**To: mechanical design. Subject: kick-off, outdoor security patrol robot**

Guard firms that watch business parks, car parks and campuses at night can't fill their shifts. They want a wheeled robot that patrols by itself, shows the control room what it sees and returns to its charger. We plan 200 a year.

**Getting about**
- Pass an 800 mm gate and turn round in a 1.4 m aisle.
- Patrol at 1.4 m/s or more, climb wet ramps of 12 degrees and cross 20 mm sills.
- Weigh 100 kg. Guards must be able to push a dead one aside.

**Seeing**
- Aim a zoom and a thermal camera, 1 kg together, from at least 1.3 m up: all round without end, from 45 degrees down to 75 up, a full turn in 8 s. Aim must hold with the motors off.
- Keep a view all round while those two look elsewhere.
- Find its way by satellite in the open and by its surroundings between buildings.

**Power**
- 48 V, 1,000 W, eight hours a charge.
- Our charging station has two sprung contacts on its centre line, 116 and 168 mm above the floor, standing 40 mm out from its face.
- One person changes the battery within 20 minutes, in a workshop that has a vehicle lift.

**Weather and people**
- Sun, rain and wheel spray; electrics to IP55.
- Stop functions to ISO 13849-1, PL d. If it touches someone, it must stop before its body presses on them.

**Money**
- 12,000 euro a robot for parts and assembly, and 90,000 euro for all tooling.

**Who makes it**
We are a small maker of service robots with our own machine shop, welding bay, printers and assembly hall. Within a day's drive there are foundries, forges, sheet-metal and tube shops, plastics moulders and formers, laminators, extruders, rubber firms, platers, painters and electronics assemblers.

The designer's answer:

## What the ramp and the sill ask

The pieces add up to about 115 kg, an estimate still to be weighed, so I size for 1,120 N rather than the 100 kg asked.

- Ramp: 1,120 × sin 12° = 233 N of pull.
- Sill: a 160 mm castor needs 0.88 of its load as push to mount 20 mm. With 290 N on the front pair, that is 255 N. The driven tyres then ask for 600 × 87/200 = 261 N, and a friction of 0.48.
- Push at the head: the robot tips forward at 1,120 × 0.43 / 1.46 = 330 N, so a steady push can't load the mast much more.

## Turning in the aisle, gripping on the ramp

| Question | Chosen | Weighed against it | Why that loses |
|---|---|---|---|
| Steering | two driven wheels in the middle, four castors | four fixed driven wheels, 300 mm ahead and behind | turning on the spot drags all four tyres, each 0.40 m from the middle, sideways: 0.7 × 1,120 × 0.3 / 0.40 = 590 N of drive, which needs four of these motors and wears the tyres |
| Wheel mounting | sprung, each on its own | fixed to the frame | at a ramp's foot the wheels hang about 38 mm clear |
| Link | level arm and level rod | plain trailing arm on the same pivot | 170 N of drive, 240 mm below a pivot 240 mm ahead, shifts 170 N of the tyre's 300 N |
| Motor | upright on a right-angle gearbox | along the axle | 150 mm motors leave 80 mm between them; the battery is 156 mm wide |
| Head drive | worm | belt | a belt needs current or a brake to hold its aim |
| Large skins | vacuum-formed | injection-moulded | more than a dozen large moulds don't fit the tooling budget |

Arm and rod are both 170 mm long and swing 17 degrees, which gives 50 mm of wheel travel each way. Each damper spring is shortened by 86 mm at 2.2 N/mm, so it presses with 190 N. With about 110 N of hub weight, each tyre carries 300 N.

Separate swings let one wheel meet a kerb without unloading the other, but they hold the body up less sideways. The two pivot tubes therefore meet in loose claws, which lock once the wheels stand more than 50 mm apart in height.

## From motor to tyre

A 1.27 N m servo through 30:1 gives about 34 N m at the wheel after losses; the gearbox is rated at 44. On a 200 mm radius, two wheels push with 340 N, against 233 N for the ramp and 261 N for the sill. The ramp asks for a friction of 233/600 = 0.39. At 3,000 rpm the robot would reach 2.1 m/s.

The gearbox shaft is meant to carry torque only. Two 6205 bearings, 25 mm apart, take the wheel. A 1,500 N shock at the tyre loads the outer one with 1,500 × 47/25 = 2.8 kN, against a static rating of 7.8 kN.

## A frame that also seats the skins

Two side plates, a floor pan and a top plate are welded into a box. The side plates' flanges, and the hoops welded to them, seat the covers, so there is no second skeleton. The floor drops into a well for the battery.

An aluminium column, 76.2 × 3.175 mm, carries ring and head; the mast cover round it is only a shell. At the foot, 330 N × 0.884 m = 292 N m gives 23 MPa on a section modulus of 12,770 mm³.

## Seeing all round from 1.46 m

Four 120-degree cameras stand behind a smoked ring window. Their views join 0.41 m from the mast's axis. The satellite antenna's pole stands 255 mm out, inside the blind wedge between two of them, so it hides nothing from them. The wider antenna on top may clip an upper corner of both views. A 16-line lidar under the mast's nose and a flat one at the front read the surroundings.

Pan and tilt each have the same drive: a NEMA 17 stepper, a single-start worm and a 50-tooth bronze wheel. The lead angle of 3.6 degrees locks the axis. Camera blocks 30 mm off balance ask for 1 kg × 9.81 × 0.03 = 0.3 N m; the drive is rated at 2.6. A slip ring makes pan endless.

## Materials and processes at 200 a year

| Pieces | Material | Process | What it asks of the shape |
|---|---|---|---|
| Side plates, floor, top plate, ribs, hoops | steel S355, 1.9 to 3.04 mm | laser-cut, side plates and floor bent, welded, coated | flanges stop short of corners |
| Swings, hub carriers | steel S355 | cut, turned, welded | hub carriers' seats bored after welding |
| Axles | 42CrMo4 | turned, broached | one keyed bore |
| Hub housings, camera ring's base and cap, head base | aluminium 6061-T6 | turned | round bodies |
| Electrics boxes, mast cover, brackets | aluminium 5052-H32 | laser-cut, bent; boxes and mast cover welded | open bends |
| Hoods, top cover, fascias, arches, panels, skirts, wheel covers | ASA, 3 mm | vacuum-formed, trimmed | draft, rounded edges |
| Lidar hood, head covers, bumper plate | ASA | injection-moulded | draft, walls of about 3 mm |
| Lamp lenses | polycarbonate | injection-moulded | draft |
| Hood tongues, charging block, lamp holders, pole foot | PA12 | printed from powder | none for a tool |
| Camera pods | aluminium 6063-T6 | extruded, bored | one section |

ASA stands the sun better than ABS. Only small or finely shaped covers earn a mould, and there are six moulds in all. One serves red and blue beacons, another both halves of the head cover.

Servos, gearboxes, wheels, castors, dampers, battery, sensors and safety parts are bought.

## Rain stays out of two boxes, not out of the body

Sealing the whole body would need long seals on thin formed sheet. The covers only shed rain. Two welded boxes, power at the rear and computer at the front, are the IP55 barrier, with filter fans, drains and split cable entries that pass finished plugs. The pan and tilt boards sit in the camera ring and the head, which foam and shaft seals close.

Motor cables hang in loops over the moving hubs. Ring and head cables climb inside the column and pass a slit bung.

## Stopping on touch

Rubber edges front and rear switch the drives through a PL d safety controller. Ahead, it allows 1.6 m/s only while the flat lidar sees 2.5 m clear, and otherwise 0.15; astern always 0.1. From 0.15 m/s on the level, a stop takes 3 mm to close the switch, 4.5 mm of delay and 4.3 mm of braking at 2.6 m/s²: 12 mm. The front edge stands 40 mm ahead of the body.

## Building and servicing

1. Weld and coat the frame; fit castors, swings, hubs, dampers and wheels.
2. Fit the touch edges, both boxes tested on the bench, column, lidar and pole.
3. Screw on fascias, top cover and sides, hook in the hoods, and lower the mast cover.
4. Set on the ring and the head, then lift the battery in from below.

One key screw frees each hood. The battery is unplugged through the rear one and comes down on its tray after six screws. Levers under the hoods open the wheel brakes for pushing.

## Check against the memo

| Target | Verdict |
|---|---|
| 800 mm gate | to be checked once the flanks have their edges: 698 mm over the wheel covers without them |
| 1.4 m aisle | met: turns in 1.20 m |
| 100 kg | missed: about 115 kg, and even the whole battery weighs only 14.5; will the buyer take 115? |
| 1.4 m/s | met on the level: 1.6 m/s allowed while the lidar's field of 2.5 m is clear; open down wet ramps, see below |
| Wet 12-degree ramp | to be tested: the pull suffices, 340 N against 233, but that a wet ramp gives the friction of 0.39 isn't shown |
| 20 mm sill | to be tested, also wet, for the friction of 0.48 |
| Pushing a dead robot | to be tested |
| Cameras above 1.3 m, tilt, endless pan | missed in part: the satellite antenna and its pole stand in the view down over the right rear; the rest is met: 1.46 m, 90 degrees each way, slip ring. May the robot turn on the spot to look there? |
| Full turn in 8 s | to be tested: 6 s at 500 motor rpm |
| Aim holds unpowered | to be tested on rough ground |
| View all round | met at the cameras' height, beyond 0.41 m from the mast's axis; the antenna may clip two upper corners, to be worked out from the lenses' upright angle |
| Finding its way | to be tested |
| 48 V, 1,000 W | met in steady running: 233 N × 1.6 m/s / 0.7 = 530 W up the ramp, plus an estimated 180 W as on the level; hard starts draw more for seconds, so the motor drivers' current limits must be set to hold 1,000 W |
| Eight hours | to be tested: at an estimated 180 W, 1,680 Wh last 9.3 h on the level, with little left for ramps, and nothing once cold or age takes 14%; the battery's size has to be worked out for both |
| Charging contacts | met: 116 and 168 mm; the rear edge stands 17 mm beyond them, within the station's 40 |
| Battery in 20 minutes | to be tested |
| Sun, IP55, PL d | to be tested and assessed; the boxes' heat in full sun has to be worked out, and battery, motors and sensors outside them must be IP55 themselves, or by the ring, head or pod that encloses them |
| Stop before the body presses | missed in places, see below |
| Cost | not costed; formed skins, one drive design for pan and tilt, and bought running gear serve it, but parts and assembly must be priced against 12,000 euro, and all tooling against 90,000, before release |

Weak spots, all still open:

- **Touch stops.** Down the 12-degree ramp a friction of 0.5, which gives the 2.6 m/s² on the level, leaves only (300 − 233)/115 = 0.58 m/s². A stop from 0.3 m/s would take 89 mm there, against the front edge's 40, and one from 0.2 m/s astern 43 mm, against the rear edge's 17. So the safely limited speeds are 0.15 m/s ahead and 0.1 astern, which gives ramp stops of 27 and 15 mm, and slow docking. From full speed on that ramp, braking alone takes 1.6² / (2 × 0.58) = 2.2 m, so the lidar's field reaches 2.5 m, at the price of creeping near a ramp's foot. At a friction of 0.45 only (270 − 233)/115 = 0.32 m/s² is left, too little for the 2.5 m field or either edge: braking alone would take 4 m. So stiffer springs must load the tyres more, or the speeds fall and the field grow, and these stops must still be tested on a wet ramp. The rear corners' bodywork has only sonars, and the flanks, which stand up to 39 mm wider than the front edge on each side, have no edge, so driving past or turning on the spot can press on someone beside the robot. Corners and flanks need rubber edges too, within the 51 mm a side that the gate leaves, less room to steer; their depth and the turning speed have to be worked out.
- **Side slopes.** The upper castors lift at roughly 6 to 8 degrees and the robot tips at 18 to 20, estimates still to be tested. Steep ramps are driven straight up and down. By a two-channel tilt sensor in the power box, the safety controller stops any turn across them before the upper castors lift, at an angle still to be tested.
- **Head.** There is no slip clutch, so a forced pod loads the worm. What push its bronze wheel's teeth stand has to be worked out; if a hand can exceed it, the drive needs a clutch.

## Bare flanks and long stops on ramps

The edges for rear corners and flanks are not yet in the model that follows, and no robot may patrol among people until they are. Nor may one before the stops on a wet ramp and the tilt sensor's angle have been tested. The buyer must answer both questions, on weight and on the view, before release.

design.py (build123d, millimetres) builds the pieces and their assembly, and ends with product, the parts list, where each made piece names the folder of its shop programs. Part 1 of 6:

FILE: design.py
"""Outdoor patrol robot: two sprung drive wheels, four castors, a mast with a camera ring and a pan-tilt head.

x points forward, y to the left, z up; the origin lies on the floor under the mast and the drive axle.
"""
import functools
import math

from build123d import *


# Body skin: a crowned drum about a cross axis
WALL = 3  # formed ASA
DRUM_Z = 155
DRUM_R = 544
CROWN_R = 950  # across the drum
SKIRT_Z = 92  # lower edge of the body
HOOD_Y = 240
HOOD_EDGE_R = 8
HOOD_DRAFT = 16
HOOD_TILT = 52  # a hood's middle, from upright
SEAM_ANGLE = 26.5  # between top cover and hoods, from upright
SEAM_GAP = 4
SEAT = 425  # drum axis to the frame's flanges
FLANGE_Y = 290
FLANGE_HALF = 145
COVER_SCREW_X, COVER_SCREW_Y = 105, 279
HOOD_LOW_Z, HOOD_LOW_Y = 331, 132
HOOD_TAB_Z, HOOD_TAB_Y = 283, 88
HOOD_TRIM_Y = 241.5  # a hood is the service hatch, and lifts out between the arches
LOCK_ANGLE, LOCK_D = 72, 25  # the key screw in a hood's tab, from upright
LOCK_NUT = (9, 16, 1.4)  # its rivet nut in the fascia: hole, flange, height of the flange
TONGUE = (60, 160, 7, 18)  # under a hood's upper edge: length, width, thickness, reach under the top cover
SEAM_SEAL = (36, 2, 0.4)  # the rubber strip that closes that seam: width, thickness, squeeze
BUFFER_Y, BUFFER_D, BUFFER_SQUEEZE = 226, 16, 1  # a hood rests on four rubber buffers
TRIM_R = 8  # inside corners that the router leaves
FASCIA_INSET = 4.5
FASCIA_LOW_Z, FASCIA_TOP_Z = 99, 345
FASCIA_FLANGE_Z = 288
FASCIA_SCREW_Z = (218, 272)
PLINTH_Z, PLINTH_R, PLINTH_X, PLINTH_DRAFT = 701, 138, (-10, 44), 15
PLINTH_TAIL_X, PLINTH_TAIL_R = -152, 50
LOBE_X, LOBE_Y, LOBE_R = -18, 158, 32  # the left lobe, with the stop button
BUTTON_X = -168
PANEL_HOLE = 22.3  # 22 mm controls of IEC 60947-5-1
PUCK_HOLE = 12.5
EDGE_R = 6  # of formed corners
MOULD_DRAFT = 1.2
SHUT_OFF = 4  # the lean where a mould's halves shut on each other
ROOT_R = WALL / 2  # inside corners of the mouldings
EDGE_BREAK = 0.5  # of cut edges that a hand meets

# Bumpers
PLATE_OUTLINE = ((0, 250), (188, 243), (188, 184), (158, 149), (66, 146), (31, 190))  # y, z
PLATE_PROUD = ((0, 554), (95, 544), (190, 525))  # y, radius
END_SONAR_Z = 228
PLATE_SEAM, PLATE_BOSS = (3, 1), (28, 2)  # down the plate's middle: width, depth; round its sonar: width, height
KEY_Z, KEY_HOLE = 266, 16.5
DOCK_OUTLINE = ((54, 99), (54, 152), (27, 186))  # y, z
DOCK_X = 550
CONTACT_W, CONTACT_H, CONTACT_T, CONTACT_SUNK = 34.925, 25.4, 8, 5
CONTACT_Z = (168, 116)
SCAN_SLOT, SCAN_Z = (330, 20), 266
DEPTH_WINDOW, DEPTH_Z = (96, 28), 122
# The touch edges give way while the robot stops: 3 to close the switch strip, 30 ms for controller and drivers, and braking at 2.6 m/s2 (a friction of 0.5).
# That takes 12 from the creep of 0.15 m/s ahead, and 8 from the 0.1 m/s astern; down a 12 degree ramp it takes 27 and 15.
TOUCH_Z = (78, 98)
REAR_TOUCH = (570, 620, 222)  # reach, radius in plan, half width: 17 beyond contacts and plate, and 36 deep
FRONT_TOUCH = (580, 90, 310)  # reach, corner radius, half width: 40 beyond the fascia, 46 deep, and round the corners over the tyres' tracks
TOUCH_ROUND, TOUCH_BACK_X = 9, 472
BAR_X, BAR_T, BAR_H = 534, 6.35, 19.05  # the steel bar behind each edge, bowed like the body
BAR_SCREW_Y, BAR_CORNER_SCREW, BAR_LEAD = (40, 180), 50, (70, 5)  # the corner's screw by its angle; the leads' holes: y, diameter
STAY_T, STAY_SCREWS, STAY_Z = 3.04, (345, 408), 211  # two stays hold each bar to the side plates
STAY_OUTLINE = ((490, 79), (490, 100), (453, 160), (453, 201), (334, 201), (334, 221), (408, 229), (440, 229))  # x, z: it passes over the castor's swing
TOE_EDGE, TOE_Y, TOE_EDGE_SCREWS = (28, 80), 259, 50  # a short edge behind each tyre: depth, length
TOE_T, TOE_OUTLINE, TOE_SCREWS = 4.76, ((130, 98), (170, 78), (299, 78), (299, 98), (215, 124), (130, 124)), ((145, 111), (195, 111))  # its bracket: y, z
CONTACT_SLEEVE = (7, 16)

# Sides
ARCH_EDGE_R, ARCH_EDGE_Y = 512.5, 243
ARCH_SLOPE, ARCH_ROUND = 20, 50
ARCH_Y = 301
ARCH_LOW_Z = 130
ARCH_CORNER_Y, ARCH_CORNER_ANGLE, ARCH_CUTTER = 230, 161, 14.287  # below the rear hood the rim laps over the fascia, and frames the tail lamp
ARCH_OPEN_R = 242  # clears the tyre
ARCH_SCREW_R, ARCH_SCREW_ANGLES = 424, (25, 100, 153)
PANEL_R, PANEL_FOOT_R, PANEL_FACE_R = 465, 436, 418
FACE_Y = 324
PANEL_SCREW_R, PANEL_SCREW_ANGLES = 446, (22, 54, 87, 116)
PANEL_LOW_SCREW = (-306, 326)  # x, z
PANEL_OPEN_R = 85
SPEAKER_AT, GRILLE_R, GRILLE_PITCH, GRILLE_HOLE = (-110, 495), 52, 11, 4
SPEAKER_CUT, SPEAKER_PITCH = 73, 63
SIDE_SONAR_X, SIDE_SONAR_Z, SONAR_PAD = 240, 386, (58, 32)
SONAR_HOLE = 16
PAD_H, PAD_SLOPE = 3, 35  # low beads and pads
SKIRT_R, SKIRT_DRAFT = 468, 6
SKIRT_SEAM_Z, SKIRT_SEAM_SLOPE = 258, 9  # at x = 0; it falls toward the front
SKIRT_CHAMFER = (35, 48)
SKIRT_BEAD = (-332, 20, 190, 14)  # x, below the seam, length, width
SKIRT_FACET = (158, 12, 7)  # z at the wheel cover, fall toward the front, lean
REAR_BOSSES = ((-385, 262), (-385, 165), (-275, 205))  # x, z
FRONT_BOSSES = ((275, 182), (385, 160))  # x, z
BOSS_D = 15.875
DISC_Z, DISC_R, DISC_H, DISC_SLOPE = 190, 212, 19, 50
DISC_SCREW_R, DISC_SCREW_ANGLES, DISC_NOTCH = 199, (54, 119, 131, 197, 337), 10
DISC_RING_W = 26
DISC_NUT = (6, 7.2, 8.7)  # rivet nuts in the side panel: hole, sunk head, length as set
EMBOSS_X, EMBOSS_R, EMBOSS_ANGLES, EMBOSS_HUB_R = -22, 68, (-2, 9), 78
LENS_T, LAMP_T, BOND = 4, 6, 0.1  # the headlamp's lens is solid; those of beacons and tail lamps are hollow
LENS_WALL, LED_PANEL_T, LED_MARGIN, LED_CHIP, LED_PITCH = 2, 1, 6.5, (5, 5, 0.8), 21
BEACON_ANGLES, BEACON_SPAN, BEACON_RUN = (148, 129), 18.6, (2, 80)  # red, blue; run along the shoulder
BEACON_CREASE = (38, 2)  # run, height
TAIL_ANGLE, TAIL_SPAN, TAIL_RUN, TAIL_SONAR = 167.5, 11.5, (-25, 40), 2.3
TAIL_PAD = (76, 24, 1)  # round the two sonars: length, width, height
HEADLAMP_ANGLE, HEADLAMP_SPAN, HEADLAMP_RUN = 10, 9, (-25, 80)
BEAM_RUN, BEAM_DIP, HEADLAMP_L = -6, 3, 40  # the headlamps look straight ahead and a little down
HOLDER_HOLE, HOLDER_SUNK, HOLDER_T, HOLDER_WALL, HOLDER_L = 25, 0.7, 5, 2, 16
LED_RUN, TAIL_LED_RUN, TAIL_SONAR_RUN = 26, -6, 22
LED_HOLE, LED_STEM_L, TAIL_PANEL_END = 16, 21, 16

# Mast and camera ring
MAST_T = 1.52
MAST_R, MAST_BACK_X, MAST_NOSE_X, MAST_NOSE_Y, MAST_NOSE_R = 130, -106, 196, 68, 14
MAST_BREAK = 4  # degrees of each flank stay flat beside the back
MAST_TOP_Z = 1185
MAST_LID_T = 3.04
NOTCH_X, NOTCH_Z, NOTCH_LIP = 40, 760, 16
LIP_PLAY = 0.3  # for the mast cover's coat and the glue
KERB_W, KERB_H, KERB_PLAY = 12, 10, 1
MIC_Z, MIC_HOLE = 1062, 20
LIDAR_X, LIDAR_Z, LIDAR_D, LIDAR_H = 115, 686, 103, 72
LIDAR_COLLAR = (115, 99, 6)  # foam under the top cover, which grips the lidar's foot
RING_R, RING_DISC_H, RING_H, RING_T = 130, 18, 100, 3
RING_FLOOR, RING_RIM, RING_SPIGOT, RING_PLAY = 6, 9, 6, 1.2
RING_GASKET, RING_GAP = 3, 2  # foam, free and fitted
COLUMN_LEADS = {"front": (-2, -15, 4), "left": (-11, 17, 4), "rear": (-7, -5, 4), "right": (-11, -17, 4), "head": (-2, 15, 4), "pods": (-17, 5, 6)}  # x, y, diameter
RING_LOW_Z = MAST_TOP_Z + RING_DISC_H
RING_TOP_Z = RING_LOW_Z + RING_H + RING_DISC_H
CEILING_Z = RING_TOP_Z - RING_FLOOR
PILLAR_R, PILLAR_D = 108, 12.7
RING_CAMERA_R, RING_CAMERA_PITCH = 98, 24
POLE_AT, POLE_D, POLE_T, POLE_TOP_Z = (-176, -185), 34.925, 1.6, 1322
POLE_FOOT_R, POLE_FOOT_Z = 44, 700
DISH_D, DISH_H = 132, 56
DISH_SOCKET, POLE_LEAD = (44, 55), (1250, 12)  # the TNC socket under the dish: radius, angle; the hole for its lead in the pole: z, diameter
POLE_GROOVE = 3.5  # of the grommet in that hole, which spans the round wall
STUD_D, STUD_PITCH, STUD_L = 15.875, 2.309, 16  # 5/8-11 UNC survey antenna stud

# Head
NECK_FOOT_D, NECK_RING_D, NECK_D = 140, 148, 144
NECK_STEP_Z, NECK_LAND_Z, NECK_COVER_Z, NECK_SHOULDER_Z = 1339, 1353, 1354.5, 1402
TILT_Z = 1464
CROWN_BALL_R, HEAD_Y = 84, 58
POD_Y, POD_D, POD_BORE = 130, 112, 104
POD_SEAT, POD_MOUTH = (105, 19), (106.5, 8.5)  # both ends are bored: diameter, depth; the wider mouth leads the O-ring past the screw hole
POD_BACK_X, POD_FRONT_X = -90, 90
POD_PAD, POD_PAD_W = 57, 40
POD_SCREW_X = (-58, 20)
POD_CAP_D, POD_CAP_T, POD_CAP_SCREW = 109, 4, 5.5
POD_SPIGOT, POD_SPIGOT_WALL = 18, 10
CAP_GROOVE, SHAFT_GROOVE = (101, 3.2, 13.3), (16.8, 2.6, 2.3)  # of O-rings that are squeezed 20%: diameter, width, depth in the pod
HEAD_SPLIT, HEAD_TAPE, HEAD_COLLAR = 0.5, 1.5, (38, 21, 6)  # foam between the covers and round the tilt shaft
GLASS_D, GLASS_T = 76, 3
HUB_T, HUB_SCREWS = 13.5, (60, 26)
HUB_SPIGOT, HUB_RING_SEAT = (25, 6), 2.1  # centres the pod on its hub, and carries the whole bore; the chamfer round it crushes an O-ring

SIDE_T, PAN_T, TOP_T = 1.9, 2.28, 3.04
FRAME_Y = 210  # inside the side plates
WELL_X, DECK_X, DECK_Z, DECK_LIP = 198, (-418, 445), 195, 28
DRAINS, DRAIN_D = (300, 300), 10
DECK_WINDOWS = (((-295, 0), (140, 124)), ((290, 0), (130, 124)), ((265, 138), (90, 100)), ((265, -138), (90, 100)))  # let cool air up to the boxes: centre, size
WELL_WINDOW, WELL_WINDOW_Z = (220, 52), 144
TOP_Z, TOP_X = 570, 220
TOP_WINDOWS = (((-24, 145), (100, 80)), ((-24, -145), (100, 80)), ((-156, 15), (78, 240)), ((140, 150), (110, 70)), ((140, -150), (110, 70)), ((LIDAR_X, 0), (50, 70)))  # centre, size
RIB_PITCH, RIB_H = 160, 50  # two ribs under the top plate carry the column's foot to the side plates
POST_W = 28  # a post on each side plate makes a portal with the rear rib
DECK_RIB_GAP, SIDE_EAR = 0.3, (380, 410)  # the weld gap at each end of the front deck's ribs; x where a side plate slopes down to that deck's lip
HOOP_R = (412, 455)
HOOP_Y = ARCH_Y - WALL - SIDE_T
END_FLANGE_Z = (204, 286)
SIDE_FLANGE_HALF, FLANGE_WINDOW = 116, (160, 44)
SIDE_WINDOWS = (((-50, 335), (95, 335), (95, 455), (-50, 455)), ((150, 340), (335, 340), (185, 530), (150, 530)), ((-150, 340), (-335, 340), (-185, 530), (-150, 530)),
                ((275, 222), (385, 222), (385, 262), (275, 262)), ((-215, 222), (-385, 222), (-385, 262), (-215, 262)), ((-88, 120), (-168, 120), (-168, 258), (-88, 258)))
HUB_WINDOW = ((-58, 99), (62, 99), (96, 170), (96, 308), (-58, 308))
GROMMET_AT, GROMMET_HOLE = (40, 500), 30
RAIL_W, RAIL_T, RAIL_Z, RAIL_X = 25.4, 3.175, 305, (115, 405)
MOUNT_X, MOUNT_Y, MOUNT_H = (160, 360), 195, 20
CASTOR_X, CASTOR_Y, CASTOR_HOLES = (-355, 385), 135, (80, 105)  # the front pair stands as far ahead as it can swivel
CASTOR_D, CASTOR_W, CASTOR_TRAIL = 160, 40, 45
BATTERY, BATTERY_SCREWS, BATTERY_SOCKET = (340, 156, 220), (300, 110), (-70, -60)
TRAY, TRAY_SCREWS, HATCH_PLAY = (376, 228, 3.04), (300, 204), 5  # the battery stands on a tray that closes a hatch in the floor
BOX_T, BOX_X, BOX_Y, BOX_H, BOX_FLANGE = 1.9, (140, 392), 202, 116, 22  # the two boxes of the electrics
BOX_Z = RAIL_Z + MOUNT_H
LID_T, LID_LIP, LID_SCREW_Y, LID_POST, LID_GASKET = 1.52, 14, (55, 165), 6, (8, 6)  # the foam's width and free height
FAN_AT, FAN_W, FAN_PITCH, FAN_HOLE, FAN_T, FILTER_T = (130, 57), 80, 71.5, 76, 25, 12  # on each box's outer wall, with the outlet opposite: y, height
COWL_W, COWL_WALL, COWL_DEPTH, COWL_DROP = 62, 2, 42, 20  # over each filter
BREATHER_AT, BREATHER_HOLE = (377, 100), 12.5  # in each box's floor
COLUMN_X, COLUMN_D, COLUMN_T, COLUMN_BORE = -24, 76.2, 3.175, 60
COLUMN_FLANGE_T, COLUMN_FOOT_D, COLUMN_FOOT_PCD, COLUMN_HEAD_D, COLUMN_HEAD_PCD = 9.53, 166, 140, 122, 100
STAND_T, STAND_W, STAND_SPAN, STAND_FOOT, STAND_SCREWS = 3.04, 90, 130, 30, (60, 166)
LIDAR_PITCH = 64
POLE_PLATE, POLE_SCREW_PITCH, POLE_CABLE_HOLE = (80, 46, 6.35), 60, 16
NOSE_BRACKET, NOSE_SCREWS, SCANNER_X = (370, 503, 104, 100), (392, 70), 462  # from x, to x, down to z, width
SCANNER_SCREWS, DEPTH_SCREWS = (40, 40), 45

AXLE_Z, TYRE_D, TYRE_W, TYRE_Y = 200, 400, 90, 265
# Each hub carrier hangs on a level arm and a level rod of one length, so it rises upright, and neither drive nor brake changes the tyre's load.
# Each side's arms are welded to a tube of their own, so each wheel is sprung on its own.
LINK_L, SWING = 170, 17  # the wheels rise and drop 50; the crest and the foot of a 15 degree ramp ask for 49
DAMPER_BOSS_D = 22.225
KNUCKLE_AT, ROD_FRONT = (70, 240), (125, RAIL_Z + DAMPER_BOSS_D / 2)
PIVOT_AT, ROD_BACK = (KNUCKLE_AT[0] + LINK_L, KNUCKLE_AT[1]), (ROD_FRONT[0] - LINK_L, ROD_FRONT[1])
ARM_T, ARM_PIVOT_R, ARM_KNUCKLE_R, FORK_W = 4.76, 25, 18, 100  # two arms a side, and the width over them
CARRIER_T, CARRIER_Y, CARRIER_HUB_R, CARRIER_NOSE_R, CARRIER_TAIL_R, CARRIER_HOLE = 7.94, 190, 52, 20, 16, ((-25, 278), 38)
PIVOT_D, BUSH_D, BUSH_L, BUSH_PLAY = 16, 18, 17, 1.2
FORK_Y = CARRIER_Y + CARRIER_T + BUSH_PLAY + ARM_T + 0.5  # over the outer arm
PIVOT_TUBE_D, PIVOT_TUBE_T, KNUCKLE_TUBE_D = 31.75, 3.175, 25.4
PIVOT_SCREW_L, PIVOT_PLUG_L, PIVOT_PLUG_HEAD, LUG_D, LUG_L = 30, 38, 4, 40, 12.7
PIVOT_WASHER = (32, 6.9, 1.5)  # between a lug and its screw's head: diameter, wall, thickness
CENTRE_BUSH = (28, 1.5, 50)  # ISO 3547, in each tube's inner end: diameter, wall, length
CENTRE_PIN_D, CENTRE_PIN_BORE, CENTRE_COLLAR_D, CENTRE_PLAY = 24.9, 15.875, 27.5, 0.5  # the play on each side of the collar takes up the frame's width
CLAW_LAP, CLAW_GAP, CLAW_PLAY, CLAW_ANGLES = 12, 2, SWING + 1, (45, 225)  # the tubes' claws meet only when the wheels stand over 50 apart in height
ROD_END, ROD_STUD_L = (8, 12, 24, 36, 16), 120  # ISO 12240-4, series K: bore, width, head, length, depth of thread
DAMPER_LOW, DAMPER_L, DAMPER_STROKE, DAMPER_Y, EYE_W, EYE_D, SPRING_SEAT = (-85, 245), 240, 100, 160, 16, 10, 30
DAMPER_TOP = (DAMPER_LOW[0], DAMPER_LOW[1] + DAMPER_L)
STRUT_T = 3.04
GEAR_PILOT, GEAR_PCD, GEAR_SHAFT, GEAR_SHAFT_L, GEAR_KEY = 40, 52, 14, 35, 5  # 60 mm planetary gearbox output
GEAR_INPUT, GEAR_NECK, GEAR_RATIO = 78, 70, 30
SERVO_W, SERVO_L, SERVO_PCD, SERVO_PILOT = 60, 150, 70, 50  # 60 mm servo flange
HOUSING_D, HOUSING_L, HOUSING_FLANGE_D, HOUSING_FLANGE_T, HOUSING_PCD = 70, 62, 100, 10, 86
HOUSING_SPIGOT, CARRIER_RECESS = (72, 2.5), 3  # centres the housing on the gearbox
HUB_BEARING, HUB_BEARING_AT, HUB_SEAL = (25, 52, 15), (13, 38), (32, 47, 7)  # 6205
INNER_SPACER = (31, 25.5)  # outside, bore
AXLE_FLANGE_D, AXLE_FLANGE_AT, AXLE_FLANGE_T, AXLE_ACCESS = 124, 64, 10, 11
AXLE_BORE, AXLE_PLUG = 19.5, (20, 10, 24, 2)  # the rubber plug that shuts it: diameter, length, flange, height of the flange
WHEEL_PCD, WHEEL_BORE, RIM_T = 100, 56, 5  # 4 x 100 wheel face

MODULE, WHEEL_TEETH, WHEEL_W, WORM_D, BACKLASH = 1, 50, 10, 16, 0.05  # 0.1 degree at the head
WHEEL_HUB_D, WHEEL_HUB_L, INDEX_R, INDEX_GROOVE = 32, 12, 20, (3.175, 3)
WORM_OFFSET = (MODULE * WHEEL_TEETH + WORM_D) / 2
LEAD_ANGLE = math.degrees(math.atan(MODULE / WORM_D))
SHAFT_D, SHAFT_BORE, SHAFT_FLAT, FLAT_L = 20, 12.7, 1, 9.525
BLOCK_W, BLOCK_L, BLOCK_WINDOW, BLOCK_FLOOR, WORM_MIDDLE = 44.45, 70, (11, 61), 10, 36
BLOCK_SCREW_PITCH, BLOCK_ACCESS, BLOCK_MOTOR_WALL = 24, 8, 8
MESH_ACCESS = 8  # through pan plate and head base, to the pan block's screws
WORM_BEARING, WORM_BEARING_AT, WORM_L, WORM_SET_AT, WORM_BORE_L = (10, 22, 6), (5, 61), 20, 17, 21  # 6900
BLOCK_SHOULDER_D, BLOCK_PILOT, SHIM_T = 18, (22.5, 2.5), 1  # the motor's pilot has play, so that its shaft lines up with the worm
WORM_CAP_D, WORM_CAP_T, WORM_CAP_PITCH = 38.1, 3, 30
NEMA_W, NEMA_L, NEMA_PITCH, NEMA_PILOT, NEMA_SHAFT = 42.3, 34, 31, 22, 5  # NEMA 17
HOME_SCREW_R = 33
PAN_BEARING, PAN_BEARING_Z = (25, 47, 12), 1325  # 6005
BASE_SPIGOT_D, BASE_PCD, BASE_BOSS_D, BASE_POCKET = 50, 124, 112, (30, 60, 24)
BASE_RIB = 12
PAN_PLATE_Z, PAN_PLATE_T, PAN_PLATE_D = 1360, 9.53, 137.6
SPINDLE_FLANGE_D, SPINDLE_FLANGE_T, SPINDLE_PCD, SPINDLE_END_Z = 56, 5, 43, 1262
CHEEK_Y, CHEEK_T, CHEEK_W, CHEEK_TOP, CHEEK_EAR, CHEEK_SCREWS = 38, 12.7, 58, 40, (44, 21), 30
TILT_BEARING, TILT_SEAL = (20, 32, 7), (20, 28, 4)  # 6804
SEAT_FIT, JOURNAL_FIT, SLIP_FIT = 0.02, 0.01, 0.02  # interference of pressed rings, and play of slipped ones
TILT_CABLE_Y, CABLE_HOLE = -14, 10
HEAD_SCREW_ANGLE, HEAD_SIDE_SCREW, HEAD_SHAFT_HOLE = 35, (22, 12), SHAFT_D + 2
SLIP_T, SLIP_X, SLIP_Z, SLIP_PCD, SLIP_D, SLIP_SCREWS = 2.28, 42, 1238, 35, 22, (29, 60)
SLIP_STUB, SLIP_HOSE = (8, 11), (13, 7.5, 1241, 31)  # the rotor's end: diameter, height; the hose that turns it: outside, bore, from z, length
BOARD_T, STANDOFF_H = 1.6, 8
STEPPER_BOARD, STEPPER_BOARD_HOLES, TILT_BOARD_Z, PAN_BOARD_Z = (76, 62), (44, 52), 1412, 1276
CONTROL_BOARD, CONTROL_BOARD_HOLES, CONTROL_BOARD_AT = (100, 130), (90, 120), (208, 0)
STEPPER_SOCKETS = {"bus in": (28, -10), "bus out": (-28, -10), "motor": (-28, 10), "sensor": (28, 10)}
SOCKET_ROWS = {34: ("left lamps", "left sonars", "safety", "24 V", "coil", "rear bumper", "service", "right sonars", "right lamps"),
               -34: ("left driver", "left headlamp", "head", "start", "computer", "front bumper", "right headlamp", "right driver")}
CONTROL_SOCKETS = {name: (x, 11 * (k - (len(row) - 1) / 2)) for x, row in SOCKET_ROWS.items() for k, name in enumerate(row)} | {"precharge": (14, -55)}

# Units in the boxes: size, pitch of their screws, places on the floor
SOCKET_H = 8
DRIVER = ((110, 76, 34), (90, 56), ((218, 148), (218, -148)))
CONVERTER = ((70, 100, 30), (50, 80), ((330, -128), (330, 128)))
CONTACTOR = ((70, 54, 60), (54, 0), ((325, -34),))
FUSE_BOX = ((80, 50, 38), (60, 0), ((325, 34),))
SAFETY = ((100, 36, 40), (60, 0), ((215, -88),))
CHOPPER = ((90, 36, 30), (50, 0), ((230, 88),))
RELAY = ((24, 50, 30), (0, 36), ((274, -40),))
RESISTOR = ((20, 70, 16), (0, 56), ((377, -40),))
TILT_SENSOR = ((24, 38, 30), (0, 24), ((280, -88),))
POWER_UNITS = (DRIVER, CONVERTER, CONTACTOR, FUSE_BOX, SAFETY, CHOPPER, RELAY, RESISTOR, TILT_SENSOR)
COMPUTER = ((180, 150, 62), (150, 120), ((290, 0),))
ROUTER = ((110, 84, 28), (90, 0), ((300, 136),))
SWITCH = ((130, 84, 28), (110, 0), ((275, -136),))
IMU = ((44, 40, 22), (30, 0), ((195, 130),))

# Cables leave the boxes by split entry frames, whose openings pass every plug; each frame holds six slit grommets
ENTRY, ENTRY_HOLE, ENTRY_SCREWS, ENTRY_Z, GROMMET_W, ENTRY_LIP = (104, 58, 17), (65, 36), (83, 32), 82, 21, 2  # size 10 frame
ENTRIES = ((-1, -106), (-1, 0), (-1, 106), (1, 0))  # the wall (-1 toward the robot's middle) and y
POWER_ENTRIES = (("left motor", "stop", "front edge", "left encoder", "left lamps", "left sonars"),  # the lower row, then the upper one
                 ("head", "computer", "front bumper", "left headlamp", "lidar fields", "right headlamp"),
                 ("battery", "12 V", "right motor", "right sonars", "right lamps", "right encoder"),
                 (None, "minus", "plus", "rear edge", "rear bumper", "start"))
COMPUTER_ENTRIES = (("rear", "left", "pods", "lidar", "right", "front"),
                    ("right speaker", "computer", "left speaker", "antenna", "12 V", "microphone"),
                    (None, None, None, None, None, "puck"),
                    (None, None, None, "flat lidar", None, "depth camera"))
LEAD_D = {None: 0, "battery": 10, "right motor": 7, "left motor": 7, **dict.fromkeys(("12 V", "right encoder", "left encoder", "antenna", "lidar", "pods", "flat lidar"), 6)}  # the others are 4

# Holes for screws: clearance, clinch nuts and the heads of ISO 10642
CLEAR = {3: 3.4, 4: 4.5, 5: 5.5, 6: 6.6, 8: 9, 10: 11}
CLINCH, CLINCH_POST = {3: 4.2, 4: 5.4, 5: 6.4, 6: 8.7}, 7.1
SUNK = 2.24
PITCH = {3: 0.5, 4: 0.7, 5: 0.8, 6: 1, 8: 1.25, 10: 1.5, 12: 1.75}
UP = (Align.CENTER, Align.CENTER, Align.MIN)
DOWN = (Align.CENTER, Align.CENTER, Align.MAX)
HERE, FLIP = Location(), Rot(180, 0, 0)
FAR = 2000


def sin(degrees):
    return math.sin(math.radians(degrees))


def cos(degrees):
    return math.cos(math.radians(degrees))


def tan(degrees):
    return math.tan(math.radians(degrees))


def polar(radius, angle):
    return radius * cos(angle), radius * sin(angle)


def grid(pitch, centre=(0, 0)):
    """The corners of a hole pattern; a pitch of 0 leaves one row."""
    return sorted({(centre[0] + i * pitch[0] / 2, centre[1] + j * pitch[1] / 2) for i in (-1, 1) for j in (-1, 1)})


def circle_of(diameter, count, start=0, centre=(0, 0)):
    return [(centre[0] + x, centre[1] + y) for x, y in (polar(diameter / 2, start + 360 * k / count) for k in range(count))]


def on_side(x, z):
    """A place on the robot's side, seen from the drum's axis."""
    return x, z - DRUM_Z


def facing(at, way):
    """A place whose z points that way."""
    return Plane(origin=at, z_dir=way).location


def turned(*profile):
    """A body of revolution about z, from its corners (radius, z)."""
    with BuildPart() as body:
        with BuildSketch(Plane.XZ):
            Polygon(*profile, align=None)
        revolve(axis=Axis.Z)
    return body.part


def folded(line, thickness):
    """The section of a bent sheet along its middle line, with an inside radius of one thickness."""
    with BuildSketch() as section:
        with BuildLine():
            FilletPolyline(*line, radius=1.5 * thickness)
        trace(line_width=thickness)
    return section.sketch


def hull(*rounds):
    """The outline drawn tight round circles (centre, radius), which are listed anticlockwise."""
    rounds, normals = [(Vector(centre), r) for centre, r in rounds], []
    with BuildSketch() as outline:
        with BuildLine():
            for (a, ra), (b, rb) in zip(rounds, rounds[1:] + rounds[:1]):
                normals.append(math.degrees(math.atan2((b - a).Y, (b - a).X) - math.acos((ra - rb) / (b - a).length)))
                Line(a + Vector(polar(ra, normals[-1])), b + Vector(polar(rb, normals[-1])))
            for (centre, r), before, after in zip(rounds, normals[-1:] + normals, normals):
                CenterArc(centre, r, before, (after - before) % 360)
        make_face()
    return outline.sketch


def drilled(diameter, depth):
    """The room that a drill leaves, from z = 0 down, with its point."""
    return turned((0, 0), (0, -depth - 0.3 * diameter), (diameter / 2, -depth), (diameter / 2, 0))


def countersunk(size, depth):
    """The room for a countersunk screw whose head is flush with z = 0."""
    head, hole = SUNK * size / 2, CLEAR[size] / 2
    return turned((0, 2), (0, -depth), (hole, -depth), (hole, hole - head), (head + 2, 2))


def other_hand(piece):
    with BuildPart() as mirrored:
        add(piece)
        mirror(about=Plane.YZ, mode=Mode.REPLACE)
    return mirrored.part


# ---------------------------------------------------------------- Hoods, top cover and fascias
# Each lies with the drum's axis on y and its own middle on z. A *_form is the solid under the skin, inset by so much.


def drum_radius(y, inset=0):
    return DRUM_R - CROWN_R + math.sqrt((CROWN_R - inset) ** 2 - y * y)


def on_drum(y, z, inset):
    """The point of an end's skin at y and height z, in the fascia's coordinates, with z along its normal."""
    lean, rise = math.degrees(math.asin(y / (CROWN_R - inset))), math.degrees(math.asin((z - DRUM_Z) / drum_radius(y, inset)))
    return facing((z - DRUM_Z, y, drum_radius(y, inset) * cos(rise)), (cos(lean) * sin(rise), sin(lean), cos(lean) * cos(rise)))


@functools.cache
def drum(inset, edge=None):
    foot = SEAT - 40
    wall_y = HOOD_Y + (drum_radius(HOOD_Y) - foot) * tan(HOOD_DRAFT) - inset / cos(HOOD_DRAFT)
    with BuildPart() as form:
        with BuildSketch(Plane.YZ) as section:
            with Locations((0, DRUM_R - CROWN_R)):
                Circle(CROWN_R - inset)
            with Locations((0, foot)):
                Trapezoid(2 * wall_y, 200, 90 - HOOD_DRAFT, align=(Align.CENTER, Align.MIN), mode=Mode.INTERSECT)
            fillet(section.vertices().group_by(Axis.Y)[-1], edge or HOOD_EDGE_R - inset)
        revolve(axis=Axis.Y, revolution_arc=90)
    return Rot(0, -45, 0) * form.part


def flanged(outer, inner):
    """A formed shell between two forms, standing on its two flanges."""
    with BuildPart() as shell:
        add(outer)
        with Locations((0, 0, SEAT)):
            Box(FAR, FAR, WALL, align=UP)
        add(inner, mode=Mode.SUBTRACT)
        with Locations((0, 0, SEAT)):
            Box(DRUM_R, 2 * FLANGE_Y + 10, FAR, align=UP, mode=Mode.INTERSECT)
    return shell.part


def seam_x(y, angle):
    return drum_radius(y) * sin(angle) - SEAM_GAP / 2


def seam_edge(angle, way):
    """Draws a cover's end at a seam, from flange to flange."""
    corner = HOOD_Y - HOOD_EDGE_R
    ThreePointArc(*[(way * seam_x(y, angle), y) for y in (-corner, 0, corner)])
    for side in (-1, 1):
        Polyline(*[(way * x, side * y) for x, y in ((seam_x(corner, angle), corner), (seam_x(corner, angle) - 4, HOOD_Y + 1), (FLANGE_HALF, FLANGE_Y - 16), (FLANGE_HALF, FLANGE_Y))])


def hood_x(y, z):
    """Where the height z lies along a hood."""
    return drum_radius(y) * sin(90 - HOOD_TILT - math.degrees(math.asin((z - DRUM_Z) / drum_radius(y))))


def hood_outline():
    with BuildSketch() as outline:
        with BuildLine():
            corner, angle = HOOD_Y - HOOD_EDGE_R, HOOD_TILT - SEAM_ANGLE
            seam = ThreePointArc(*[(-seam_x(y, angle), y) for y in (-corner, 0, corner)])
            half = [(HOOD_EDGE_R - seam_x(corner, angle), HOOD_TRIM_Y), (hood_x(HOOD_Y, HOOD_LOW_Z), HOOD_TRIM_Y), (hood_x(HOOD_LOW_Y, HOOD_LOW_Z), HOOD_LOW_Y), (hood_x(HOOD_TAB_Y, HOOD_TAB_Z), HOOD_TAB_Y)]
            Polyline(seam @ 1, *half, *[(x, -y) for x, y in reversed(half)], seam @ 0)
        make_face()
        fillet([v for v in outline.vertices() if abs(abs(v.Y) - HOOD_LOW_Y) < 0.1], TRIM_R)
    return outline.sketch


def cover_screws():
    return grid((2 * COVER_SCREW_X, 2 * COVER_SCREW_Y))


HOOD_LOCK = Rot(0, LOCK_ANGLE - HOOD_TILT, 0) * Pos(0, 0, DRUM_R)
FASCIA_LOCK = Rot(0, 90 - LOCK_ANGLE, 0) * Pos(0, 0, DRUM_R - FASCIA_INSET)
END_SONAR = on_drum(0, END_SONAR_Z, FASCIA_INSET)


def make_hood():
    with BuildPart() as hood:
        add(drum(0))
        add(drum(WALL), mode=Mode.SUBTRACT)
        extrude(Pos(0, 0, SEAT) * hood_outline(), FAR, dir=(0, 0, 1), mode=Mode.INTERSECT)
        with Locations(HOOD_LOCK):
            Cylinder(CLEAR[6] / 2, 20, mode=Mode.SUBTRACT)
    return hood.part


def seam_band(start, end):
    """Across the drum, with a hood's seam on z: x runs down the hood."""
    with BuildPart() as band:
        with Locations((start, 0, SEAT)):
            Box(end - start, 2 * (HOOD_Y - HOOD_EDGE_R), FAR, align=(Align.MIN, Align.CENTER, Align.MIN))
    return band.part


SEAM_REACH = TONGUE[3] + SEAM_GAP / 2


def make_hood_tongue():
    """Bonded under a hood, it hooks under the top cover, and holds the seal against it."""
    length, width, thickness, _ = TONGUE
    with BuildPart() as tongue:
        add(drum(WALL + BOND))
        add(seam_band(SEAM_SEAL[0] - SEAM_REACH + 1, length), mode=Mode.INTERSECT)
        add(drum(WALL + SEAM_SEAL[1]))
        add(drum(WALL + BOND + thickness, EDGE_R), mode=Mode.SUBTRACT)
        with BuildSketch(Plane.XY.offset(SEAT)):
            with Locations((length / 2 - SEAM_REACH, 0)):
                RectangleRounded(length, width, 10)
        extrude(amount=FAR, mode=Mode.INTERSECT)
    return tongue.part


def make_seam_seal():
    """Stuck under a hood's edge, its lip presses under the top cover; rain runs along it, and off outside the frame."""
    width, thickness, squeeze = SEAM_SEAL
    with BuildPart() as seal:
        add(drum(WALL - squeeze))
        add(seam_band(-SEAM_REACH, -SEAM_GAP), mode=Mode.INTERSECT)
        add(drum(WALL))
        add(drum(WALL + thickness), mode=Mode.SUBTRACT)
        add(seam_band(-SEAM_REACH, width - SEAM_REACH), mode=Mode.INTERSECT)
    return seal.part


@functools.cache
def top_form(inset):
    """The drum with the mast's plinth, whose tail carries the start button, and its two lobes."""
    height = 70
    grow = height * tan(PLINTH_DRAFT) - inset / cos(PLINTH_DRAFT)
    with BuildPart() as plinth:
        with BuildSketch(Plane.XY.offset(PLINTH_Z - DRUM_Z - height)):
            back, front, tail = ((PLINTH_X[0], 0), PLINTH_R + grow), ((PLINTH_X[1], 0), PLINTH_R + grow), ((PLINTH_TAIL_X, 0), PLINTH_TAIL_R + grow)
            add(hull(front, back, tail, back))
        extrude(amount=height - inset, taper=PLINTH_DRAFT)
        fillet(plinth.edges().group_by(Axis.Z)[-1], EDGE_R - inset)
    with BuildPart() as lobe:
        with Locations((0, 0, PLINTH_Z - DRUM_Z - height)):
            Cone(LOBE_R + grow, LOBE_R + grow - (height - inset) * tan(PLINTH_DRAFT), height - inset, align=UP)
        fillet(lobe.edges().group_by(Axis.Z)[-1], EDGE_R - inset)
    with BuildPart() as form:
        add(plinth.part)
        with Locations((LOBE_X, LOBE_Y), (LOBE_X, -LOBE_Y)):
            add(lobe.part)
        add(drum(inset))
    return form.part


def top_outline():
    with BuildSketch() as outline:
        with BuildLine():
            for way in (-1, 1):
                seam_edge(SEAM_ANGLE, way)
                Line((-FLANGE_HALF, way * FLANGE_Y), (FLANGE_HALF, way * FLANGE_Y))
        make_face()
        fillet([v for v in outline.vertices() if abs(abs(v.Y) - FLANGE_Y + 16) < 0.1], TRIM_R)
        for at, diameter in (((COLUMN_X, 0), COLUMN_HEAD_D + 4), ((LIDAR_X, 0), LIDAR_D + 4), (POLE_AT, POLE_D + 3), ((BUTTON_X, 0), PANEL_HOLE), ((LOBE_X, LOBE_Y), PANEL_HOLE)):
            with Locations(at):
                Circle(diameter / 2, mode=Mode.SUBTRACT)
    return outline.sketch


def make_top_cover():
    with BuildPart() as cover:
        add(flanged(top_form(0), top_form(WALL)))
        extrude(top_outline(), FAR, dir=(0, 0, 1), mode=Mode.INTERSECT)
        with Locations(*cover_screws()):
            Cylinder(CLEAR[6] / 2, FAR, mode=Mode.SUBTRACT)
        with Locations((LOBE_X, -LOBE_Y)):
            Cylinder(PUCK_HOLE / 2, FAR, mode=Mode.SUBTRACT)
    return cover.part


def make_lidar_collar():
    outside, inside, height = LIDAR_COLLAR
    return tube(outside, (outside - inside) / 2, height)


def fascia_form(inset):
    """The fascia tucks in under the hood."""
    return drum(FASCIA_INSET + inset, EDGE_R - inset)


def fascia_outline(front):
    low, step, top = FASCIA_LOW_Z - DRUM_Z, FASCIA_FLANGE_Z - DRUM_Z, FASCIA_TOP_Z - DRUM_Z
    half = [(low, FLANGE_Y), (step, FLANGE_Y), (step, HOOD_Y + 12), (top, HOOD_Y)]
    with BuildSketch() as outline:
        Polygon(*[(x, -y) for x, y in half], *reversed(half), align=None)
        fillet([v for v in outline.vertices() if abs(abs(v.Y) - HOOD_Y - 12) < 0.1], TRIM_R)
        if front:  # windows of the flat lidar and the depth camera
            with Locations((SCAN_Z - DRUM_Z, 0)):
                SlotOverall(*SCAN_SLOT, rotation=90, mode=Mode.SUBTRACT)
            with Locations((DEPTH_Z - DRUM_Z, 0)):
                RectangleRounded(*reversed(DEPTH_WINDOW), TRIM_R, mode=Mode.SUBTRACT)
    return outline.sketch


def fascia_screws():
    return [(z - DRUM_Z, side * COVER_SCREW_Y) for z in FASCIA_SCREW_Z for side in (-1, 1)]


def fascia(front):
    with BuildPart() as panel:
        add(flanged(fascia_form(0), fascia_form(WALL)))
        extrude(fascia_outline(front), FAR, dir=(0, 0, 1), mode=Mode.INTERSECT)
        with Locations(*fascia_screws()):
            Cylinder(CLEAR[6] / 2, FAR, mode=Mode.SUBTRACT)
        with Locations(END_SONAR):
            Cylinder(SONAR_HOLE / 2 + (0 if front else 1), 20, mode=Mode.SUBTRACT)
        with Locations(FASCIA_LOCK):
            Cylinder(LOCK_NUT[0] / 2, 20, mode=Mode.SUBTRACT)
        if not front:
            with Locations(on_drum(0, KEY_Z, FASCIA_INSET)):
                Cylinder(KEY_HOLE / 2, 20, mode=Mode.SUBTRACT)
            with Locations(*[(z - DRUM_Z, 0) for z in CONTACT_Z]):
                Cylinder(6, FAR, mode=Mode.SUBTRACT)  # the charging block's two necks pass here
    return panel.part


def make_rear_fascia():
    return fascia(front=False)


def make_front_fascia():
    return fascia(front=True)


def end_outline(half):
    """A shape on the robot's end, mirrored about the middle."""
    with BuildSketch() as outline:
        Polygon(*[(z - DRUM_Z, y) for y, z in half], *[(z - DRUM_Z, -y) for y, z in reversed(half) if y], align=None)
    return outline.sketch


REAR_SONAR = END_SONAR * Pos(0, 0, PLATE_PROUD[0][1] + PLATE_BOSS[1] - DRUM_R + FASCIA_INSET)


def bumper_form(inset):
    with BuildPart() as form:
        with BuildSketch(Plane.YZ.rotated((0, -15, 0))):
            with BuildLine():
                for side in (-1, 1):
                    ThreePointArc(*[(side * y, r - inset) for y, r in PLATE_PROUD])
                edge_y, edge_r = PLATE_PROUD[-1]
                Polyline((-edge_y, edge_r - inset), (-edge_y, SEAT), (edge_y, SEAT), (edge_y, edge_r - inset))
            make_face()
            if not inset:
                (width, depth), middle_r = PLATE_SEAM, PLATE_PROUD[0][1]
                Polygon((0, middle_r - depth), (width, middle_r + depth), (-width, middle_r + depth), align=None, mode=Mode.SUBTRACT)
        revolve(axis=Axis.Y, revolution_arc=30)
        with BuildSketch(Plane.XY.offset(DRUM_R - 40)) as outline:
            crown, *half = [(z - DRUM_Z, y) for y, z in PLATE_OUTLINE]
            with BuildLine():
                line = Polyline(*half, *[(x, -y) for x, y in reversed(half)])
                ThreePointArc(line @ 0, crown, line @ 1)
            make_face()
            fillet(outline.vertices(), 2 * WALL)
            if inset:
                offset(amount=-inset)
        extrude(amount=60, taper=MOULD_DRAFT, mode=Mode.INTERSECT)
        if inset:
            fillet([edge for edge in form.faces().filter_by(GeomType.REVOLUTION).edges() if abs(edge.center().Y) > 0.1], ROOT_R)
        else:
            with BuildSketch(Plane(REAR_SONAR).offset(-2 * PLATE_BOSS[1])):
                RectangleRounded(PLATE_BOSS[0], PLATE_BOSS[0], 5)
            extrude(amount=2 * PLATE_BOSS[1], taper=20)
    return form.part


def bumper_moulding():
    """A shell whose rim is bonded to the fascia."""
    with BuildPart() as shell:
        add(bumper_form(0))
        add(bumper_form(WALL), mode=Mode.SUBTRACT)
        add(fascia_form(0), mode=Mode.SUBTRACT)
    return shell.part


def make_bumper_plate():
    with BuildPart() as plate:
        add(bumper_moulding())
        with Locations(END_SONAR):
            Cylinder(SONAR_HOLE / 2, 50, mode=Mode.SUBTRACT)
    return plate.part


DOCK_BACK = DOCK_X - CONTACT_SUNK - CONTACT_SLEEVE[1]


def make_charging_block():
    with BuildPart() as block:
        extrude(Pos(0, 0, DOCK_X) * end_outline(DOCK_OUTLINE), 30, dir=(0, 0, -1))
        chamfer(block.edges().group_by(Axis.Z)[-1], 2)
        add(fascia_form(0), mode=Mode.SUBTRACT)
        for z in CONTACT_Z:
            with Locations((z - DRUM_Z, 0, DOCK_BACK)):
                Cylinder(5.7, CONTACT_SLEEVE[1], align=UP)
                Cylinder(CONTACT_SLEEVE[0] / 2 + 0.2, 60, mode=Mode.SUBTRACT)
            with BuildSketch(Plane.XY.offset(DOCK_X)):
                with Locations((z - DRUM_Z, 0)):
                    RectangleRounded(CONTACT_H + 0.5, CONTACT_W + 0.5, 3.2)
            extrude(amount=-CONTACT_SUNK, mode=Mode.SUBTRACT)
    return block.part

def make_charging_contact():
    with BuildPart() as contact:
        with BuildSketch():
            RectangleRounded(CONTACT_H, CONTACT_W, 3)
        extrude(amount=CONTACT_T)
        Hole(2.5)
    return contact.part


# x looks outward from the robot's middle, z is the height.


BOW_X, TOUCH_H, TOUCH_MIDDLE = DRUM_R - CROWN_R, TOUCH_Z[1] - TOUCH_Z[0], sum(TOUCH_Z) / 2
BAR_R, BAR_CORNER_R = BAR_X - BOW_X, FRONT_TOUCH[1] - FRONT_TOUCH[0] + BAR_X
FRONT_BOW, REAR_BOW = (math.degrees(math.asin(y / r)) for y, r in ((FRONT_TOUCH[2] - FRONT_TOUCH[1], BAR_R - BAR_CORNER_R), (REAR_TOUCH[2], BAR_R)))
BAR_CORNER = Vector(BOW_X, 0) + Vector(polar(BAR_R - BAR_CORNER_R, FRONT_BOW))


def bow(grow):
    """In plan: what lies behind the front bar's face, grown by so much."""
    with BuildSketch() as plan:
        with Locations((BOW_X, 0)):
            Circle(BAR_R + grow)
        Rectangle(FAR, 2 * (BAR_CORNER.Y + BAR_CORNER_R + grow), align=(Align.MIN, Align.CENTER), mode=Mode.INTERSECT)
        fillet(plan.vertices().group_by(Axis.X)[-1], BAR_CORNER_R + grow)
    return plan.sketch


def on_bar(y):
    """On a bar's face; z looks toward the robot's middle."""
    angle = math.degrees(math.asin(y / BAR_R))
    return facing(Vector(BOW_X, 0, TOUCH_MIDDLE) + Vector(polar(BAR_R, angle)), polar(-1, angle))


def bar_screws(front):
    corners = [facing(Vector(BAR_CORNER.X, side * BAR_CORNER.Y, TOUCH_MIDDLE) + Vector(polar(BAR_CORNER_R, side * BAR_CORNER_SCREW)), polar(-1, side * BAR_CORNER_SCREW)) for side in (-1, 1)]
    return [on_bar(side * y) for y in BAR_SCREW_Y for side in (-1, 1)] + (corners if front else [])


def edge_bar(front):
    with BuildPart() as bar:
        with BuildSketch(Plane.XY.offset(TOUCH_MIDDLE - BAR_H / 2)):
            if front:
                add(bow(0))
                add(bow(-BAR_T), mode=Mode.SUBTRACT)
                with Locations((BAR_CORNER.X, 0)):
                    Rectangle(FAR, FAR, align=(Align.MIN, Align.CENTER), mode=Mode.INTERSECT)
            else:
                with BuildLine():
                    CenterArc((BOW_X, 0), BAR_R - BAR_T / 2, -REAR_BOW, 2 * REAR_BOW)
                trace(line_width=BAR_T)
        extrude(amount=BAR_H, dir=(0, 0, 1))
        for places, diameter in ((bar_screws(front), CLEAR[4]), ([on_bar(side * BAR_LEAD[0]) for side in ((1,) if front else (-1, 1))], BAR_LEAD[1])):
            with Locations(*places):
                Cylinder(diameter / 2, 3 * BAR_T, mode=Mode.SUBTRACT)
    return bar.part


def make_front_bar():
    return edge_bar(front=True)


def make_rear_bar():
    return edge_bar(front=False)


def make_bar_stay():
    """Welded behind a bar, and screwed inside a side plate; y is the height."""
    nose = BOW_X + math.sqrt((BAR_R - BAR_T) ** 2 - FRAME_Y ** 2)
    (_, low), (knee_x, high) = STAY_OUTLINE[0], STAY_OUTLINE[-1]
    with BuildPart() as stay:
        with BuildSketch():
            Polygon((nose, low), (nose, high - nose + knee_x), *reversed(STAY_OUTLINE), align=None)
            with Locations(*[(x, STAY_Z) for x in STAY_SCREWS]):
                Circle(CLEAR[6] / 2, mode=Mode.SUBTRACT)
        extrude(amount=STAY_T)
    return stay.part


def toe_edge_screws():
    return grid((TOE_EDGE_SCREWS, 0), (TOE_Y, TOUCH_MIDDLE))


def make_toe_bracket():
    """Screwed behind the floor's well, it reaches out behind a tyre; x runs outward, y is the height."""
    with BuildPart() as bracket:
        with BuildSketch() as outline:
            Polygon(*TOE_OUTLINE, align=None)
            fillet(outline.vertices(), 3)
            for places, size in ((TOE_SCREWS, 5), (toe_edge_screws(), 4)):
                with Locations(*places):
                    Circle(CLEAR[size] / 2, mode=Mode.SUBTRACT)
        extrude(amount=TOE_T)
    return bracket.part


# ---------------------------------------------------------------- Sides
# Each is drawn for the right side, with the drum's axis on z, x forward and y up; z is the distance from the robot's middle.


ARCH_TANGENT_R = ARCH_EDGE_R - (ARCH_Y - ARCH_EDGE_Y) * tan(ARCH_SLOPE) - ARCH_ROUND * tan(45 - ARCH_SLOPE / 2)
ARCH_ARC = math.radians(90 - ARCH_SLOPE) * ARCH_ROUND


def shoulder(run, lift=0):
    """A point (radius, z) of the side arch's shoulder, so far along from where its round begins, and the slope of its normal."""
    angle = ARCH_SLOPE + math.degrees(min(max(run, 0), ARCH_ARC) / ARCH_ROUND)
    straight = min(run, 0) + max(run - ARCH_ARC, 0)
    r, z = polar(ARCH_ROUND + lift, angle)
    return (ARCH_TANGENT_R + r - straight * sin(angle), ARCH_Y - ARCH_ROUND + z + straight * cos(angle)), angle


def on_shoulder(angle, run, lift=0):
    (r, z), slope = shoulder(run, lift)
    return facing((*polar(r, angle), z), (*polar(cos(slope), angle), sin(slope)))


def shoulder_line(start, end, lift):
    """Draws the shoulder's outline between two runs."""
    stops = [start, *[run for run in (0, ARCH_ARC) if start < run < end], end]
    for a, b in zip(stops, stops[1:]):
        if 0 <= a and b <= ARCH_ARC:
            ThreePointArc(*[shoulder(run, lift)[0] for run in (a, (a + b) / 2, b)])
        else:
            Line(shoulder(a, lift)[0], shoulder(b, lift)[0])


@functools.cache
def arch_form(inset, run=-50):
    with BuildPart() as form:
        with BuildSketch(Plane.XZ):
            with BuildLine():
                shoulder_line(run, ARCH_ARC, -inset)
                foot, top = shoulder(run, -inset)[0], shoulder(ARCH_ARC, -inset)[0]
                Polyline(top, (0, top[1]), (0, foot[1]), foot)
            make_face()
        revolve(axis=Axis.Z)
    return Rot(0, 0, -90) * form.part


def side_sonars():
    return [on_side(way * SIDE_SONAR_X, SIDE_SONAR_Z) for way in (-1, 1)]


def lamp_places():
    return [on_shoulder(a, LED_RUN) for a in BEACON_ANGLES] + [on_shoulder(TAIL_ANGLE, TAIL_LED_RUN)]


def holder_place():
    """On the shoulder, with x turned toward the beam; and the angle by which the beam leans that way."""
    seat, beam = Plane(on_shoulder(HEADLAMP_ANGLE, BEAM_RUN, -HOLDER_SUNK)), Vector(polar(1, -BEAM_DIP))
    return Plane(seat.origin, beam - seat.z_dir * beam.dot(seat.z_dir), seat.z_dir).location, beam.get_angle(seat.z_dir)


HEADLAMP_PLACE = Pos(0, 0, -HOLDER_T / 2) * Rot(0, holder_place()[1], 0) * Pos(0, 0, -1.5)


def make_lamp_holder():
    """Its disc is bonded into the arch; its sleeve aims the headlamp."""
    with BuildPart() as holder:
        with Locations(HEADLAMP_PLACE):
            Cylinder(LED_HOLE / 2 + HOLDER_WALL + 0.2, 2 * HOLDER_L)
        split(bisect_by=Plane.XY.offset(-HOLDER_T), keep=Keep.BOTTOM)
        Cylinder(HOLDER_HOLE / 2 - BOND, HOLDER_T, align=DOWN)
        with Locations(HEADLAMP_PLACE):
            Cylinder(LED_HOLE / 2 + BOND, FAR, mode=Mode.SUBTRACT)
    return holder.part


ARCH_RIM = (ARCH_EDGE_R + 1, -6, ARCH_CORNER_ANGLE)  # the cutter's way along the rim: radius, from angle, to angle


def tail_sonars(middle, lift=0):
    return [on_shoulder(middle + way * TAIL_SONAR, TAIL_SONAR_RUN, lift) for way in (-1, 1)]


def arch_openings():
    with BuildSketch() as openings:
        with Locations(on_side(0, AXLE_Z)):
            Circle(ARCH_OPEN_R)
        with Locations(on_side(*SPEAKER_AT)):
            Circle(SPEAKER_CUT / 2)
    return openings.sketch


def make_right_side_arch():
    with BuildPart() as arch:
        add(arch_form(0))
        add(arch_form(WALL), mode=Mode.SUBTRACT)
        with Locations((0, ARCH_LOW_Z - DRUM_Z, ARCH_CORNER_Y)):
            Box(FAR, FAR, FAR, align=(Align.CENTER, Align.MIN, Align.MIN), mode=Mode.INTERSECT)
        with BuildSketch():
            radius, start, end = ARCH_RIM
            SlotArc(Edge.make_circle(radius, start_angle=start, end_angle=end), ARCH_CUTTER)
        extrude(amount=ARCH_EDGE_Y, mode=Mode.SUBTRACT)
        extrude(arch_openings(), FAR, mode=Mode.SUBTRACT)
        with BuildSketch():
            with Locations(*[polar(ARCH_SCREW_R, a) for a in ARCH_SCREW_ANGLES], *[polar(PANEL_SCREW_R, a) for a in PANEL_SCREW_ANGLES]):
                Circle(CLEAR[6] / 2)
            with Locations(*[on_side(*at) for at in REAR_BOSSES + FRONT_BOSSES], *grid((SPEAKER_PITCH, SPEAKER_PITCH), on_side(*SPEAKER_AT))):
                Circle(CLEAR[4] / 2)
            with Locations(*side_sonars()):
                Circle(SONAR_HOLE / 2 + 2)
        extrude(amount=FAR, mode=Mode.SUBTRACT)
        with Locations(*lamp_places()):
            Cylinder(LED_HOLE / 2, 16, mode=Mode.SUBTRACT)
        with Locations(holder_place()[0]):
            Cylinder(HOLDER_HOLE / 2, 16, mode=Mode.SUBTRACT)
        with Locations(*tail_sonars(TAIL_ANGLE)):
            Cylinder(SONAR_HOLE / 2, 16, mode=Mode.SUBTRACT)
    return arch.part


def make_left_side_arch():
    return other_hand(make_right_side_arch())


def lens(span, run, crease=None, height=LENS_T, low=BOND):
    """A slab that lies on the shoulder, its middle on x."""
    face = BOND + height
    with BuildPart() as shell:
        with BuildSketch(Plane.XZ.rotated((0, 0, -span / 2))):
            with BuildLine():
                shoulder_line(*run, low)
                if crease:
                    ridge, rise = crease
                    for end in (run[0], ARCH_ARC):
                        ThreePointArc(shoulder(end, face)[0], shoulder((end + ridge) / 2, face + rise / 3)[0], shoulder(ridge, face + rise)[0])
                shoulder_line(ARCH_ARC if crease else run[0], run[1], face)
                for end in run:
                    Line(shoulder(end, low)[0], shoulder(end, face)[0])
            make_face()
        revolve(axis=Axis.Z, revolution_arc=span)
    return shell.part


def across(run, length):
    """The angle about the drum's axis that a length takes on the shoulder."""
    return math.degrees(length / shoulder(run)[0][0])


def lens_plane(run, at):
    """Through a point of the shoulder, square to the way in which a lens leaves its mould."""
    slope = sum(shoulder(end)[1] for end in run) / 2
    return Plane(on_shoulder(0, at).position, (0, 1, 0), (cos(slope), 0, sin(slope)))
